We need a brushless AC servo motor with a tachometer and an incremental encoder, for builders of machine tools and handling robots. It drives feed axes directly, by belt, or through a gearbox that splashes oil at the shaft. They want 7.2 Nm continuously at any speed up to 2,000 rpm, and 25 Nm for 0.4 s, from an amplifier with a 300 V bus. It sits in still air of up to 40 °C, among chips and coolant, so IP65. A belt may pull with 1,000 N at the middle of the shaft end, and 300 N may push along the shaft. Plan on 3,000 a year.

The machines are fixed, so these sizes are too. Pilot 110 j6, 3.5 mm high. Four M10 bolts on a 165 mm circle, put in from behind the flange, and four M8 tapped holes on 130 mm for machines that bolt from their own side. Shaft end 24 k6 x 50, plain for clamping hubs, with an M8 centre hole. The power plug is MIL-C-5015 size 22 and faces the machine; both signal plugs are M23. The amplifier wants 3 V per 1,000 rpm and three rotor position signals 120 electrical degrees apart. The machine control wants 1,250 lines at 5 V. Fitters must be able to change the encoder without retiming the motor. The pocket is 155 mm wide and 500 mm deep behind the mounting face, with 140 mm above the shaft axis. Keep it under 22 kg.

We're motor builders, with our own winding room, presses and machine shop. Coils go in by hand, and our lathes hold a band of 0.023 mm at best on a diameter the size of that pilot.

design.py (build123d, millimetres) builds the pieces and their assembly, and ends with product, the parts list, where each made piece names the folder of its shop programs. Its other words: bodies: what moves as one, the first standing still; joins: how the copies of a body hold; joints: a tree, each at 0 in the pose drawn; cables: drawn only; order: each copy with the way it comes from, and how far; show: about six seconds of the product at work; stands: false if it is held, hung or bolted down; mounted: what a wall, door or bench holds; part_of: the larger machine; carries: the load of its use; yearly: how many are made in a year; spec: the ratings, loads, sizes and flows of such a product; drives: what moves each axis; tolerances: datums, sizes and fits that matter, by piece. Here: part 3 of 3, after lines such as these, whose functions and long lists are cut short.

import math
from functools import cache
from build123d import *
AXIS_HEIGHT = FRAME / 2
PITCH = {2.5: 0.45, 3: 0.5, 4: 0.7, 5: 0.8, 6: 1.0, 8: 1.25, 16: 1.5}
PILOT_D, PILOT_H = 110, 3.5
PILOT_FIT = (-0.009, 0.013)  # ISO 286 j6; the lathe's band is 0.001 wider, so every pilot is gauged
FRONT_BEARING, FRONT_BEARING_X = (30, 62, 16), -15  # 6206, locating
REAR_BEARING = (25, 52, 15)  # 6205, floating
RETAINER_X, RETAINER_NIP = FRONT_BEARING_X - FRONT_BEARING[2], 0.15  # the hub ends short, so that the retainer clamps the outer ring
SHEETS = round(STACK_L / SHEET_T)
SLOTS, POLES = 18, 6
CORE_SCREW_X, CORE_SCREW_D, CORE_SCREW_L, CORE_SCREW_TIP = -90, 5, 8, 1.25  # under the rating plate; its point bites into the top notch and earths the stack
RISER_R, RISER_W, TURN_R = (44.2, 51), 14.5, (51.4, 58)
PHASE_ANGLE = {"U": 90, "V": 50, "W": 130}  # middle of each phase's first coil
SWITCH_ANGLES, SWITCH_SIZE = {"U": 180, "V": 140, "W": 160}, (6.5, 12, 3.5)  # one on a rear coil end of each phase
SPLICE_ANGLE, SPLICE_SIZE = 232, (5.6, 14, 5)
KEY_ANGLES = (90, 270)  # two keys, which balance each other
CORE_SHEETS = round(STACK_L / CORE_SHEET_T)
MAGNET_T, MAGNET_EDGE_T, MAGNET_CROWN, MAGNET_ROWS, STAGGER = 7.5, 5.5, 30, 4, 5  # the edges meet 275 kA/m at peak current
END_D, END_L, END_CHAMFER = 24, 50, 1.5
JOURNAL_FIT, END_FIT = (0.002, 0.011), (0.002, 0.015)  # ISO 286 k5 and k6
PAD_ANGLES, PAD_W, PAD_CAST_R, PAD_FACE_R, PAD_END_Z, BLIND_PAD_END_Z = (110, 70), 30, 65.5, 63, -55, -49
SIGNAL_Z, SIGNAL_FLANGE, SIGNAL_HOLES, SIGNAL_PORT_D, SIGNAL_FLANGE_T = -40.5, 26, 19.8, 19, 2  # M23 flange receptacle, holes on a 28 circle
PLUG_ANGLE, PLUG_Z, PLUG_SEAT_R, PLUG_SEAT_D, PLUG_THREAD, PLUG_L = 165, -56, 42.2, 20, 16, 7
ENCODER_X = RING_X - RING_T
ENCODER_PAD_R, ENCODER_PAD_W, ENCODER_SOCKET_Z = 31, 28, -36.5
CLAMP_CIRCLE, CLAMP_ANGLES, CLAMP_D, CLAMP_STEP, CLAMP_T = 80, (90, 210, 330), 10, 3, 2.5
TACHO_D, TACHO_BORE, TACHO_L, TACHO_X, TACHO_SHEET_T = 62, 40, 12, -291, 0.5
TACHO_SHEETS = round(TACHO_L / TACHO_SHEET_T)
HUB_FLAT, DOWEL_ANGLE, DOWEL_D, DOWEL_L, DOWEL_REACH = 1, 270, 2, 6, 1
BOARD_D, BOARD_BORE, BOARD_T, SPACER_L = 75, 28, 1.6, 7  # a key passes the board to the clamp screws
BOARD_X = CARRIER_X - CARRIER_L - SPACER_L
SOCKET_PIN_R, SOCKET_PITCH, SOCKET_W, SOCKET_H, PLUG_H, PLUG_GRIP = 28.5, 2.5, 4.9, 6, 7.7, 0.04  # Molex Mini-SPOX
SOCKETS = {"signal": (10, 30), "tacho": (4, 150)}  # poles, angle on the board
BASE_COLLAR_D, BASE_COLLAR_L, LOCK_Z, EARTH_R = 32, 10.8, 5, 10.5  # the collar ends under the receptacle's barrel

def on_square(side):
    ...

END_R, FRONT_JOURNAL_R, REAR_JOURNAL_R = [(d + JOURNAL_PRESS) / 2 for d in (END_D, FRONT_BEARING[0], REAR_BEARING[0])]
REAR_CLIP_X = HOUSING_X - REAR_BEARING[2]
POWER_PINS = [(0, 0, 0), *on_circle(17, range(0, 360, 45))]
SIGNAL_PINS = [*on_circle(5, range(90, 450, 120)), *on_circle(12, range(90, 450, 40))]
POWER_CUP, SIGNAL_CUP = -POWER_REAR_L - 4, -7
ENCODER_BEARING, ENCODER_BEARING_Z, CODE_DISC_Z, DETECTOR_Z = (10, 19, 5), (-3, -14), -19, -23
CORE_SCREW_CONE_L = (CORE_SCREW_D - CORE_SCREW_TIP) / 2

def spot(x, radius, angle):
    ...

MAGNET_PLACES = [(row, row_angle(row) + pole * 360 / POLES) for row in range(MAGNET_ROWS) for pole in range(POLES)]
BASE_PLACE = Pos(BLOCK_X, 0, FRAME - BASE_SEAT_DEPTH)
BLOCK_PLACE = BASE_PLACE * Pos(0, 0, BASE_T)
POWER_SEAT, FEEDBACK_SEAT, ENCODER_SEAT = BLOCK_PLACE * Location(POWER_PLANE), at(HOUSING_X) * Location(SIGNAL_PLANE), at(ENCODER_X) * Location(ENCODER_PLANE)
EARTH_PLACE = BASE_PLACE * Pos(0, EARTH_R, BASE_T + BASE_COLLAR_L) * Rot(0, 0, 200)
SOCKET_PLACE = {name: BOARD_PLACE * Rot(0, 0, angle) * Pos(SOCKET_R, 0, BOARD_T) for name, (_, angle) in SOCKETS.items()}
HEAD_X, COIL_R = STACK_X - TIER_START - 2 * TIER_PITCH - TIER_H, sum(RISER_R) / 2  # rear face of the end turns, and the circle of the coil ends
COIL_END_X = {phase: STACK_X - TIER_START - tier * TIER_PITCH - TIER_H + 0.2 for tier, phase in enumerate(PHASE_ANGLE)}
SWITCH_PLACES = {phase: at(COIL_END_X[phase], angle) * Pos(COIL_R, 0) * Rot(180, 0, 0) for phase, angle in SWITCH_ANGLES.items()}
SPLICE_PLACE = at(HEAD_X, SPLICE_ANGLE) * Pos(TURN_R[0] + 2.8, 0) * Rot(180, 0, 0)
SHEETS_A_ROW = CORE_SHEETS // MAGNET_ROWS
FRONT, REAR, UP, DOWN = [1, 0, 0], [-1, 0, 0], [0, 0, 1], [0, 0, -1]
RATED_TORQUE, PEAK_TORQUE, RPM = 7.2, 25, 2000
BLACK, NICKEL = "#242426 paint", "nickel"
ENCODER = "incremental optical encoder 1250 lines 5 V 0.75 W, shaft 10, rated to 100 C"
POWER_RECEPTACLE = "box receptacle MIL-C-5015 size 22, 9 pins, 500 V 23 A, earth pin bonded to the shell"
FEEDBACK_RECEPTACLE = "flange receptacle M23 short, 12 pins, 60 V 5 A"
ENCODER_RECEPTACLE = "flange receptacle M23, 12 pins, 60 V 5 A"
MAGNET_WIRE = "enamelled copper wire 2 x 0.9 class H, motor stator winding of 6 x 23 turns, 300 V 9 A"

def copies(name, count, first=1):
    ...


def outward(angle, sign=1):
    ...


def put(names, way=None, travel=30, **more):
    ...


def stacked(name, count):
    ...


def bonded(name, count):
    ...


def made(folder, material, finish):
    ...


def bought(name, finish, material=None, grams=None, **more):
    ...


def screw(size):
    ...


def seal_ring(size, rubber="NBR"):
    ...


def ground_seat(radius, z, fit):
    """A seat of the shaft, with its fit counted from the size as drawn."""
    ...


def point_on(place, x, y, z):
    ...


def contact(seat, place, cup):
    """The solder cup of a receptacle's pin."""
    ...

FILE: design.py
def lead(diameter, colour, *way):
    return {"d": diameter, "finish": f"{colour} plastic", "through": [["frame", *point] for point in way]}


def laced(x, radius, first, last):
    """Along the back of the end turns, from one angle to another."""
    steps = math.ceil(abs(last - first) / 25)
    angles = [first + (last - first) * k / steps for k in range(steps + 1)]
    return [(spot(x, radius, angle), outward(angle + math.copysign(90, last - first))) for angle in angles]


def coil_end(phase, angle):
    """From the end of a coil back between the others."""
    return [(spot(x, COIL_R, angle), REAR) for x in sorted({COIL_END_X[phase], min(COIL_END_X[phase], HEAD_X + 3.5)}, reverse=True)]


def switch_end(phase, side):
    """From a temperature switch back past the end turns; side 1 is the end toward the top."""
    start = point_on(SWITCH_PLACES[phase], 0, 3 * side, SWITCH_SIZE[2])
    return [([x, *start[1:]], REAR) for x in sorted({start[0], min(start[0], COIL_END_X["W"] - SWITCH_SIZE[2])}, reverse=True)]

def switch_link(first, second):
    middle = (SWITCH_ANGLES[first] + SWITCH_ANGLES[second]) / 2
    return lead(1.2, "white", *switch_end(first, -1), (spot(HEAD_X - 8, COIL_R, middle), outward(middle + 90)), *[(point, FRONT) for point, _ in switch_end(second, 1)[::-1]])


def power_lead(diameter, colour, start, behind, bore, loop, pin):
    """Out behind the sleeve (y), up through the grommet (x, y) and in a loop (x, y, z) to its pin, so that the receptacle can be drawn out by 30."""
    x, y, z = loop
    return lead(diameter, colour, *start, ([HEAD_X - 3.6, behind, AXIS_HEIGHT + TURN_R[1] - 3], UP), (point_on(BASE_PLACE, *bore, 1), UP), (point_on(BLOCK_PLACE, *bore, BASE_COLLAR_L + 1), UP),
                (point_on(BLOCK_PLACE, x, y, z - 7.5), UP), (point_on(BLOCK_PLACE, x + 7.5, y, z), FRONT), (contact(POWER_SEAT, POWER_PINS[pin], POWER_CUP), FRONT))


def earth_lead():
    """With a whole turn of slack under the other leads, so that it is the last to come taut."""
    turn = [((-3.5, 0.8, 29.5), [0, -1, 0]), ((-0.5, -6.8, 21.5), DOWN), ((2, 0.7, 13.8), [0, 1, 0]), ((3, 8, 20.3), UP)]
    return lead(2.4, "green", (point_on(EARTH_PLACE, 6.2, 0, 6), UP), *[(point_on(BLOCK_PLACE, *point), way) for point, way in turn], (contact(POWER_SEAT, POWER_PINS[1], POWER_CUP), FRONT))


def star_lead(k, phase, angle):
    """From the last leg of a phase to the star point."""
    way = laced(HEAD_X - 3.5 - k, 52.6 + 1.6 * k, angle - 12, SPLICE_ANGLE + 22) if k else []
    splice = [(point_on(SPLICE_PLACE, 1.5 * (k - 1), depth - SPLICE_SIZE[1] / 2, SPLICE_SIZE[2] / 2), outward(SPLICE_ANGLE - 90)) for depth in (0, 4)]
    return lead(1.5, "brown", *coil_end(phase, angle), *way, *splice)


def plug_cavity(name, pole):
    return point_on(SOCKET_PLACE[name], 0, (pole - (SOCKETS[name][0] + 1) / 2) * SOCKET_PITCH, 2 + PLUG_H)


def tacho_lead(colour, pole):
    """From the winding out between carrier and board, and round the board's edge to the plug."""
    angle = 180 - SOCKETS["tacho"][1] - 5 * (pole - 2.5)
    return lead(1, colour, (spot(TACHO_X - 7, 25, angle), REAR), (spot(BOARD_X + 2.8, 32, angle), outward(angle)), (spot(BOARD_X + 2.8, 38, angle), outward(angle)),
                (spot(BOARD_X - 4.2, 44, angle), REAR), (spot(PLUG_TOP_X, 44, angle), REAR), (spot(PLUG_TOP_X - 7, 36.5, angle), outward(angle, -1)), (plug_cavity("tacho", pole), FRONT))


def signal_lead(colour, pole, pin):
    """From the board's plug round the edge of the board to the feedback receptacle."""
    angle = PAD_ANGLES[0] - 1.8 * (pole - 5.5)
    return lead(1, colour, (plug_cavity("signal", pole), REAR), (spot(PLUG_TOP_X - 8, 37, 130 - 3.2 * (pole - 5.5)), outward(angle - 60)), (spot(PLUG_TOP_X, 45, angle), FRONT),
                (spot(BOARD_X + 5, 45, angle), FRONT), (contact(FEEDBACK_SEAT, SIGNAL_PINS[pin], SIGNAL_CUP), outward(PAD_ANGLES[0])))


def encoder_lead(colour, pin):
    """From the back of the detector board up to the encoder receptacle."""
    cup = contact(ENCODER_SEAT, SIGNAL_PINS[pin], SIGNAL_CUP)
    return lead(1, colour, ([ENCODER_X + DETECTOR_Z - BOARD_T, cup[1], AXIS_HEIGHT + 10 + SIGNAL_PINS[pin][0]], REAR), (cup, UP))


PLUG_TOP_X = BOARD_X - BOARD_T - 2 - PLUG_H
CORE_COLOURS = ("red", "blue", "white", "brown", "#e58fb0", "#7a3fa0", "grey", "orange", "black")

product = {
    "name": "Brushless AC servo motor, frame 090 B, with tachometer and incremental encoder",
    "yearly": 3000,
    "pieces": {
        "Housing": made("housing", "aluminium 6063-T6", BLACK),
        "Front flange": made("front_flange", "aluminium A356", "aluminium"),
        "Rear shield": made("rear_shield", "aluminium A356", BLACK),
        "Feedback cover": made("feedback_cover", "aluminium A356", BLACK),
        "Encoder ring": made("encoder_ring", "aluminium 6061-T6", "aluminium"),
        "Power base": made("power_base", "aluminium 6061-T6", BLACK),
        "Power block": made("power_block", "aluminium A356", BLACK),
        "Rating plate": made("rating_plate", "aluminium 5052-H32", "aluminium"),
        "Shaft": made("shaft", "steel C45", "steel"),
        "Stator sheet": made("stator_sheet", "electrical steel M400-50A", "steel"),  # the strip comes with an insulating bonding varnish
        "Rotor sheet": made("rotor_sheet", "steel DC01", "steel"),
        "Tacho sheet": made("tacho_sheet", "electrical steel M400-50A", "steel"),  # varnished like the stator's
        "Balance disc": made("balance_disc", "aluminium 6061-T6", "aluminium"),
        "Bearing retainer": made("bearing_retainer", "structural steel S355", "zinc steel"),
        "Tacho hub": made("tacho_hub", "free-cutting steel 11SMnPb30", "steel"),
        "Shield disc": made("shield_disc", "steel DC01", "zinc steel"),
        "Tacho carrier": made("tacho_carrier", "aluminium 6061-T6", "aluminium"),
        "Sensor board": made("sensor_board", "FR4", "green plastic"),
        # Only the wire is bought: the maker winds it in, with aramid paper between the tiers, and laces and varnishes it
        "Winding U": bought(MAGNET_WIRE + ", phase U", "copper", "copper", 700),
        "Winding V": bought(MAGNET_WIRE + ", phase V", "copper", "copper", 740),
        "Winding W": bought(MAGNET_WIRE + ", phase W", "copper", "copper", 780),
        "Tacho winding": bought("enamelled copper wire 0.35, tachometer winding of 3 x 162 turns in star", "copper", "copper", 38),
        "Tacho liner": bought("aramid paper slot liner 0.15, cut and creased", "#e6d9b0 plastic", "card", 0.03),
        "Winding sleeve": bought("spiral-wound aramid paper tube 117 x 116, cut to 30", "#e6d9b0 plastic", "card", 5),
        "Slot liner": bought("aramid paper slot liner 0.25, cut and creased", "#e6d9b0 plastic", "card", 1.5),
        "Slot wedge": bought("glass-fibre slot wedge 10 x 1", "#b98a4a plastic", "phenolic laminate", 2.5),
        "Temperature switch": bought("bimetal thermal cut-out 155 C, normally closed, 250 V 2.5 A", "white plastic", "PBT-GF30 V0", 1),
        "Star splice": bought("insulated closed-end crimp splice 4 mm2, 600 V", "white plastic", "copper", 1.5),
        "Rotor key": bought("parallel key DIN 6885 A 10 x 8 x 140", "steel", "steel C45"),
        "Magnet": bought("ferrite arc magnet 78 x 63 x 34.7, 56 deg, radially magnetised, Br 0.39 T, HcJ 350 kA/m", "#3a3a3c plastic", "ferrite", 42),
        "Rotor band": bought("resin-impregnated glass banding tape", "#cdbb7e plastic", "fabric", 31),
        "Tacho magnet": bought("bonded samarium-cobalt ring magnet 39 x 31 x 10, D bore, 6 poles on its rim, Br 0.6 T, -0.04 %/K", "#3a3a3c plastic", "samarium cobalt", 25),
        "Sensor magnet": bought("ferrite ring magnet 39 x 27 x 6, D bore, 6 poles on its face", "#3a3a3c plastic", "ferrite", 18),
        "Front bearing inner ring": bought("ball bearing 6206-2RS C3, 30 x 62 x 16", "steel", "bearing steel 100Cr6", 95),
        "Front bearing outer ring": bought("ball bearing 6206-2RS C3, 30 x 62 x 16", "steel", "bearing steel 100Cr6", 105),
        "Rear bearing inner ring": bought("ball bearing 6205-2RS C3, 25 x 52 x 15", "steel", "bearing steel 100Cr6", 62),
        "Rear bearing outer ring": bought("ball bearing 6205-2RS C3, 25 x 52 x 15", "steel", "bearing steel 100Cr6", 68),
        "Front circlip": bought("circlip DIN 471 30 x 1.5", "blackened steel", "spring steel", flexible=True),
        "Rear circlip": bought("circlip DIN 471 25 x 1.2", "blackened steel", "spring steel", flexible=True),
        "Wave washer": bought("wave spring washer 44 x 51 x 0.6 for a 52 bearing, 160 N at 2.5 high", "blackened steel", "spring steel", flexible=True),
        "Shim": bought("bearing shim ring 42 x 51.2 x 0.3", "steel", "spring steel"),
        # FKM where it is hot: the lip runs at up to 130 C, and the housing reaches 106 C before the switches open
        "Shaft seal": bought("radial shaft seal DIN 3760 A 30 x 50 x 7", "black rubber", "rubber FKM", 14),
        "Seal garter": bought("radial shaft seal DIN 3760 A 30 x 50 x 7", "steel", "stainless steel 304", 0.6),
        "Flange O-ring": seal_ring("119x2", "FKM"),
        "Shield O-ring": seal_ring("116x2", "FKM"),
        "Cover O-ring": seal_ring("115x1.5"),
        "Ring O-ring": seal_ring("55x1.5"),
        "Encoder O-ring": seal_ring("53x1.5"),
        "Base O-ring": seal_ring("25x2", "FKM"),
        "Collar O-ring": seal_ring("29x1.5"),
        "Power gasket": bought("flat gasket for a size 22 receptacle", "black rubber", "rubber NBR"),
        "Signal gasket": bought("flat gasket for an M23 flange receptacle", "black rubber", "rubber NBR"),
        "Power receptacle": bought(POWER_RECEPTACLE, NICKEL, "aluminium 6061-T6", 26),
        "Power insert": bought(POWER_RECEPTACLE, "black plastic", "PBT-GF30 V0", 17),
        "Power pin": bought(POWER_RECEPTACLE, "brass", "brass C360", 1.2),
        "Feedback receptacle": bought(FEEDBACK_RECEPTACLE, NICKEL, "brass C360", 22),
        "Feedback insert": bought(FEEDBACK_RECEPTACLE, "black plastic", "PBT-GF30 V0", 4),
        "Feedback pin": bought(FEEDBACK_RECEPTACLE, "brass", "brass C360", 0.3),
        "Encoder receptacle": bought(ENCODER_RECEPTACLE, NICKEL, "brass C360", 30),
        "Encoder insert": bought(ENCODER_RECEPTACLE, "black plastic", "PBT-GF30 V0", 5),
        "Encoder pin": bought(ENCODER_RECEPTACLE, "brass", "brass C360", 0.4),
        "Encoder case": bought(ENCODER, "#85868b paint", "aluminium A380", 235, threads=[
            {"male": False, "d": 2.5, "pitch": PITCH[2.5], "from": [x, ENCODER_PAD_R, ENCODER_SOCKET_Z + z], "to": [x, ENCODER_PAD_R - 4.4, ENCODER_SOCKET_Z + z]} for x, z in on_square(SIGNAL_HOLES)]),
        "Encoder shaft": bought(ENCODER, "steel", "stainless steel 303", 23),
        "Encoder bearing": bought(ENCODER, "steel", "bearing steel 100Cr6", 5),
        "Encoder disc": bought(ENCODER, "clear", "glass", 4),
        "Encoder detector": bought(ENCODER, "green plastic", "FR4", 12),
        "Coupling": bought("bellows coupling 20 x 30 with clamp hubs, bores 10", "stainless steel", "stainless steel 304", 20),
        "Access plug": bought("slotted blanking plug M16 x 1.5", "black plastic", "PA6-GF30", 2, threads=[{"male": True, "d": PLUG_THREAD, "pitch": PITCH[PLUG_THREAD], "from": [0, 0, 0], "to": [0, 0, -PLUG_L]}]),
        "Plug gasket": bought("sealing ring 16 x 19.5 x 1 for an M16 blanking plug", "black rubber", "rubber NBR"),
        "Servo clamp": bought("synchro clamp 10 for M3, step 3", "steel", "stainless steel 303"),
        "Tacho dowel": bought("ISO2338 2x6", "steel"),
        "Spacer": bought("spacer 6 x 3.2 x 7", "brass", "brass C360"),
        "Signal socket": bought("board socket Molex Mini-SPOX 5267-10A, rated to 105 C", "white plastic", "PA6 V0"),
        "Signal plug": bought("plug Molex Mini-SPOX 5264-10, rated to 105 C", "white plastic", "PA6 V0"),
        "Tacho socket": bought("board socket Molex Mini-SPOX 5267-04A, rated to 105 C", "white plastic", "PA6 V0"),
        "Tacho plug": bought("plug Molex Mini-SPOX 5264-04, rated to 105 C", "white plastic", "PA6 V0"),
        "Earth lug": bought("ring terminal M4 for 1.5 mm2, angled", "tin", "copper"),
        "Lock washer": bought("ribbed safety washer 4.3 x 7 x 0.5 for M4", "zinc steel", "spring steel"),
        "Sealing washer": bought("sealing ring DIN 7603 A 4 x 8, aluminium", "aluminium", "aluminium 1050-H14"),
        "Lead grommet": bought("flanged sleeve grommet for a 13 bore", "#b5452a rubber", "silicone"),
        "Grooved pin": bought("round head grooved pin ISO 8746 2 x 5", "blackened steel", "cold-heading steel C10C"),
        "Flange screw": screw("ISO4762 M6x25"),
        "Shield screw": screw("ISO4762 M6x20"),
        "Cover screw": screw("ISO4762 M4x40"),
        "Ring screw": screw("ISO10642 M4x14"),
        "Encoder screw": screw("ISO4762 M4x25"),
        "Retainer screw": screw("ISO4762 M4x16"),
        "Base screw": screw("ISO4762 M4x14"),
        "Earth screw": bought("ISO4762 M4x8", "zinc steel"),
        "Lock screw": screw("ISO10642 M4x10"),
        "Power screw": screw("ISO4762 M2.5x8"),
        "Feedback screw": screw("ISO4762 M2.5x6"),
        "Pan screw": bought("ISO7045 M2.5x6", "stainless steel"),
        "Clamp screw": screw("ISO4762 M3x12"),
        "Board screw": screw("ISO4762 M3x16"),
        "Hub set screw": screw("ISO4026 M4x6"),
        "Core screw": bought("cone point set screw ISO 4027 M5 x 8", "zinc steel", "bolt steel 23MnB4", threads=[
            {"male": True, "d": CORE_SCREW_D, "pitch": PITCH[CORE_SCREW_D], "from": [0, 0, CORE_SCREW_L], "to": [0, 0, CORE_SCREW_CONE_L]}]),
    },
    "bodies": {
        "frame": ["Housing-1"],
        "rotor": ["Shaft-1", *copies("Rotor key", len(KEY_ANGLES)), *copies("Balance disc", 2), *copies("Rotor sheet", CORE_SHEETS), *copies("Magnet", MAGNET_ROWS * POLES), "Rotor band-1",
                  "Front bearing inner ring-1", "Rear bearing inner ring-1", "Front circlip-1", "Rear circlip-1", "Tacho hub-1", "Hub set screw-1",
                  "Tacho magnet-1", "Shield disc-1", "Sensor magnet-1", "Coupling-1", "Encoder shaft-1", "Encoder disc-1"],
    },
    "joins": [
        # Such stacks are usually shrunk in with 0.2 and pressed on. Here epoxy holds them, cured at 150 C, so that the housing
        # shrinks 0.18 onto the bond and still grips by 0.1 at 87 C; peak torque shears it with 0.01 MPa
        *bonded("Stator sheet", SHEETS), *[[sheet, "Housing-1", "glue"] for sheet in copies("Stator sheet", SHEETS)],
        # Liners, wedges and windings lie trapped in their slots, sleeves, switches and splice are laced on, and one varnish bonds them all
        *[[liner, "Stator sheet-1", "glue"] for liner in copies("Slot liner", SLOTS)],
        *[[wedge, liner, "glue"] for wedge, liner in zip(copies("Slot wedge", SLOTS), copies("Slot liner", SLOTS))],
        *[[f"Winding {phase}-1", f"Slot liner-{(angle + 180 // POLES) * SLOTS // 360 + 1}", "glue"] for phase, angle in PHASE_ANGLE.items()],
        *[[switch, f"Winding {phase}-1", "glue"] for switch, phase in zip(copies("Temperature switch", 3), SWITCH_ANGLES)],
        *[[name, "Winding W-1", "glue"] for name in (*copies("Winding sleeve", 2), "Star splice-1")],
        *bonded("Rotor sheet", CORE_SHEETS), *[[sheet, "Shaft-1", "glue"] for sheet in copies("Rotor sheet", CORE_SHEETS)],
        *[[disc, "Shaft-1", "press"] for disc in copies("Balance disc", 2)],  # shrunk on at 180 C
        *[[magnet, f"Rotor sheet-{k // POLES * SHEETS_A_ROW + SHEETS_A_ROW // 2}", "glue"] for k, magnet in enumerate(copies("Magnet", MAGNET_ROWS * POLES))],
        *[["Rotor band-1", magnet, "glue"] for magnet in copies("Magnet", MAGNET_ROWS * POLES)],
        ["Front bearing inner ring-1", "Shaft-1", "press"], ["Rear bearing inner ring-1", "Shaft-1", "press"],
        ["Front circlip-1", "Shaft-1", "snap"], ["Rear circlip-1", "Shaft-1", "snap"],
        ["Shaft seal-1", "Front flange-1", "press"], ["Lead grommet-1", "Power base-1", "press"],
        *[[name, "Tacho hub-1", "glue"] for name in ("Tacho magnet-1", "Shield disc-1", "Sensor magnet-1")],
        *bonded("Tacho sheet", TACHO_SHEETS), *[[sheet, "Tacho carrier-1", "glue"] for sheet in copies("Tacho sheet", TACHO_SHEETS)],
        *[[liner, "Tacho sheet-1", "glue"] for liner in copies("Tacho liner", SLOTS)], ["Tacho winding-1", "Tacho liner-1", "glue"],
        ["Tacho dowel-1", "Tacho carrier-1", "press"],
        ["Signal socket-1", "Sensor board-1", "solder"], ["Tacho socket-1", "Sensor board-1", "solder"],
        ["Signal plug-1", "Signal socket-1", "press"], ["Tacho plug-1", "Tacho socket-1", "press"],  # by their friction latches
        ["Coupling-1", "Shaft-1", "clamp"], ["Coupling-1", "Encoder shaft-1", "clamp"], ["Encoder disc-1", "Encoder shaft-1", "glue"],
        *[[pin, "Housing-1", "press"] for pin in copies("Grooved pin", 2)],
        # Anaerobic sealant locks these screws, and shuts the retainer's through holes. The others get a removable threadlocker, but for those of the power connection, which carry the earth
        *[[name, "Front flange-1", "glue"] for name in copies("Retainer screw", 3)], ["Hub set screw-1", "Tacho hub-1", "glue"],
    ],
    "joints": [{"name": "shaft", "type": "hinge", "on": "frame", "moves": "rotor", "at": [0, 0, AXIS_HEIGHT], "axis": FRONT}],
    # 2 x 138 turns x 0.256 T (0.294 cold) x 0.139 m x 0.08 m = 0.785 Nm/A: 9.2 A at stall, 32 A at peak; 190 V induced at 2000 rpm when cold.
    # At stall in air of 40 C, 200 W bring the housing to 87 C and the winding to 122 C.
    "drives": [{"joint": "shaft", "by": ["Winding U-1", "Magnet-1"], "rated": RATED_TORQUE, "peak": PEAK_TORQUE, "speed": RPM * 6, "brake": False}],
    # Motor: 300 V bus of the amplifier in the cabinet, 9 A, 32 A for 0.4 s; power receptacle, 1.5 mm2 leads U, V, W to the winding, whose other ends meet in the star splice.
    # Earth: pin and shell of the power receptacle, 1.5 mm2 lead, ring lug under a locked screw of its own on the base. Four screws on ribbed washers
    # press the base's bare foot onto the bare seat of the housing; the block's bare foot and bore sit on the base's bare top and collar.
    # The core screw, dry in its thread and sealed over, earths the stator; a stripe of conductive epoxy in its notch links the sheets.
    # Temperature switches: one a phase, in series; 24 V, 10 mA from the amplifier's monitor input; two leads to the power receptacle.
    # Hall latches: 15 V, 60 mA at most from the amplifier; feedback receptacle, five leads, socket J1 of the sensor board.
    # Tachometer: 2 x 162 turns x 0.44 T x 0.01 m x 0.02 m give 3 V per 1000 rpm, 2.7 % less at 87 C; its magnet is weakened to this value on test.
    # Four leads to socket J2, terminations on the board, four leads from J1 to the feedback receptacle.
    # Encoder: 5 V, 150 mA from the machine control; encoder receptacle, eight leads to the detector board.
    # There is no brake and no fan. Fuses, current limit, stop button and contactor belong to the amplifier.
    "cables": [
        power_lead(2.4, "black", [*coil_end("U", 120), (spot(HEAD_X - 4.2, 46.5, 110), outward(12))], -2.6, (-2.8, -2.6), (-10.5, -3.5, 38), 4),
        power_lead(2.4, "brown", coil_end("V", 80), 3.6, (-2.8, 2.6), (-10.5, 3.5, 38), 2),
        power_lead(2.4, "grey", [*coil_end("W", 40), *laced(HEAD_X - 7.5, COIL_R - 1, 51, 77)], 0, (-3.8, 0), (-11.5, 0, 39), 3),
        power_lead(1.2, "white", [*switch_end("V", 1), *laced(HEAD_X - 8.5, 48, 127, 108)], -5.4, (-0.6, -3.4), (-7.5, -6.5, 35), 0),
        power_lead(1.2, "white", [*switch_end("U", -1), *laced(HEAD_X - 10, 50, 174, 110)], -6.8, (-1, -4.8), (-7, -9, 33), 5),
        switch_link("V", "W"), switch_link("W", "U"), earth_lead(),
        *[star_lead(k, phase, angle) for k, (phase, angle) in enumerate((("V", 260), ("U", 300), ("W", 340)))],
        *[tacho_lead(colour, pole) for pole, colour in enumerate(CORE_COLOURS[-4:], 1)],
        *[signal_lead(colour, pole, pin) for pin, (colour, pole) in enumerate(zip(CORE_COLOURS, (1, 2, 3, 4, 5, 7, 8, 9, 10)), 3)],
        *[encoder_lead(colour, pin) for pin, colour in enumerate(CORE_COLOURS[:8], 4)],
    ],
    "order": [  # O-rings and the seal's lip go in greased
        {"group": "shaft", "steps": [put("Shaft-1"), put("Balance disc-1", FRONT, 265), put("Rotor key-1", UP, 10), put("Rotor key-2", DOWN, 10)]},
        {"group": "flange", "steps": [
            put("Front flange-1"), put(["Front bearing inner ring-1", "Front bearing outer ring-1"], REAR), put("Bearing retainer-1", REAR), put(copies("Retainer screw", 3), REAR), put("Flange O-ring-1", REAR)]},
        {"group": "drive end", "steps": [
            *stacked("Rotor sheet", CORE_SHEETS), put("@shaft", REAR, 260), put("Balance disc-2", FRONT, 120),
            *[put(f"Magnet-{k}", outward(angle), 15) for k, (_, angle) in enumerate(MAGNET_PLACES, 1)], put("Rotor band-1", in_place="wound"),
            put(["Rear bearing inner ring-1", "Rear bearing outer ring-1"], REAR, 130), put("Rear circlip-1", REAR, 110),
            put("@flange", FRONT, 100), put("Front circlip-1", FRONT, 70), put(["Shaft seal-1", "Seal garter-1"], FRONT, 70)]},
        {"group": "rear end", "steps": [put("Rear shield-1"), put("Shim-1", FRONT), put("Wave washer-1", FRONT), put("Shield O-ring-1", FRONT), put("Cover O-ring-1", REAR)]},
        {"group": "tacho rotor", "steps": [put("Tacho hub-1"), put("Tacho magnet-1", REAR, 50), put("Shield disc-1", REAR), put("Sensor magnet-1", REAR)]},
        {"group": "carrier", "steps": [put("Tacho carrier-1"), put("Tacho dowel-1", outward(DOWEL_ANGLE), 10)]},
        {"group": "tacho stator", "steps": [
            *stacked("Tacho sheet", TACHO_SHEETS), put(copies("Tacho liner", SLOTS), FRONT, 20), put("Tacho winding-1", in_place="wound"), put("@carrier", FRONT, 35)]},
        {"group": "base", "steps": [put("Power base-1"), put("Lead grommet-1", DOWN)]},
        {"group": "board", "steps": [put("Sensor board-1"), put(["Signal socket-1", "Tacho socket-1"], REAR, 10)]},
        {"group": "encoder", "steps": [  # it is bought with its receptacle fitted and wired
            put(["Encoder case-1", "Encoder shaft-1", *copies("Encoder bearing", 2), "Encoder disc-1", "Encoder detector-1"]), put("Signal gasket-2", UP),
            put(["Encoder receptacle-1", "Encoder insert-1", *copies("Encoder pin", len(SIGNAL_PINS))], UP), put(copies("Pan screw", 4), UP), put("Encoder O-ring-1", FRONT), put("Coupling-1", FRONT)]},
        *stacked("Stator sheet", SHEETS), put(copies("Slot liner", SLOTS), FRONT, 150), *[put(f"Winding {phase}-1", in_place="wound") for phase in PHASE_ANGLE],
        put(copies("Slot wedge", SLOTS), FRONT, 180), put([*copies("Temperature switch", 3), "Star splice-1"], REAR, 25), put("Winding sleeve-1", REAR, 35), put("Winding sleeve-2", FRONT, 35),
        put("Housing-1", REAR, 225), put("Core screw-1", UP),  # the leads lie folded inside the end turns, and are then drawn out through the exit
        put("@drive end", FRONT, 360), put(copies("Flange screw", 4), FRONT, 40),
        put("@rear end", REAR, 140), put(copies("Shield screw", 4), REAR, 90),
        put("Base O-ring-1", UP), put("@base", UP), put(copies("Lock washer", 5, 2), UP), put(copies("Base screw", 4), UP), put("Collar O-ring-1", UP),
        put("Earth lug-1", UP), put("Lock washer-1", UP), put("Earth screw-1", UP),
        put("Power block-1", UP), put("Lock screw-1", REAR), put("Power gasket-1", FRONT),
        put(["Power receptacle-1", "Power insert-1", *copies("Power pin", len(POWER_PINS))], FRONT), put(copies("Power screw", 4), FRONT),
        put("@tacho rotor", REAR, 100), put("Hub set screw-1", UP), put("@tacho stator", REAR, 110),
        *[put(clamp, path=[outward(angle, 3), [-60, 0, 0]]) for clamp, angle in zip(copies("Servo clamp", 3), CLAMP_ANGLES)], put(copies("Clamp screw", 3), REAR, 60),
        put(copies("Spacer", 3), REAR), put("@board", REAR, 70), put(copies("Board screw", 3), REAR), put(["Signal plug-1", "Tacho plug-1"], REAR, 15),
        put("Signal gasket-1", outward(PAD_ANGLES[0])), put(["Feedback receptacle-1", "Feedback insert-1", *copies("Feedback pin", len(SIGNAL_PINS))], outward(PAD_ANGLES[0])),
        put(copies("Feedback screw", 4), outward(PAD_ANGLES[0])),
        put("Feedback cover-1", REAR, 70), put(copies("Sealing washer", 4), REAR, 50), put(copies("Cover screw", 4), REAR, 50), put("Ring O-ring-1", REAR), put("Encoder ring-1", REAR), put(copies("Ring screw", 4), REAR),
        put("@encoder", REAR, 45), put(copies("Encoder screw", 3), REAR, 60), put("Plug gasket-1", outward(PLUG_ANGLE)), put("Access plug-1", outward(PLUG_ANGLE)),
        put("Rating plate-1", UP), put(copies("Grooved pin", 2), UP),
    ],
    "show": [{"move": {"shaft": 90}, "seconds": 0.8}, {"move": {"shaft": -90}, "seconds": 1}, {"move": {"shaft": 1080}, "seconds": 2.4, "steady": True}, {"move": {"shaft": 0}, "seconds": 1.8}],
    "carries": [{"on": ["Shaft-1"], "newtons": 1000}],
    "stands": False, "mounted": ["Front flange-1"], "part_of": "feed axis of a machine tool or handling robot",
    "tolerances": {
        "Front flange": {"features": [{"at": [PILOT_D / 2, 0, PILOT_H / 2], "size": list(PILOT_FIT)}]},
        "Shaft": {"features": [ground_seat(END_R, END_L / 2, END_FIT), ground_seat(FRONT_JOURNAL_R, RETAINER_X + FRONT_BEARING[2] / 2, JOURNAL_FIT),
                               ground_seat(REAR_JOURNAL_R, REAR_CLIP_X + REAR_BEARING[2] / 2, JOURNAL_FIT)]},
    },
    "spec": {
        "size": [495, 140, 194], "grams": 19000,
        "volts": 300, "watts": 1500, "ip": 65, "mates": [["Front flange-1", "PCD 165"], ["Shaft-1", "M8"]],
        "loads": [{"joint": "shaft", "newton_metres": PEAK_TORQUE}, {"on": "Shaft-1", "newtons": 1000, "way": DOWN, "at": [END_L / 2, 0, AXIS_HEIGHT]},
                  {"on": "Shaft-1", "newtons": 300, "way": REAR, "at": [END_L, 0, AXIS_HEIGHT]}],
    },
}
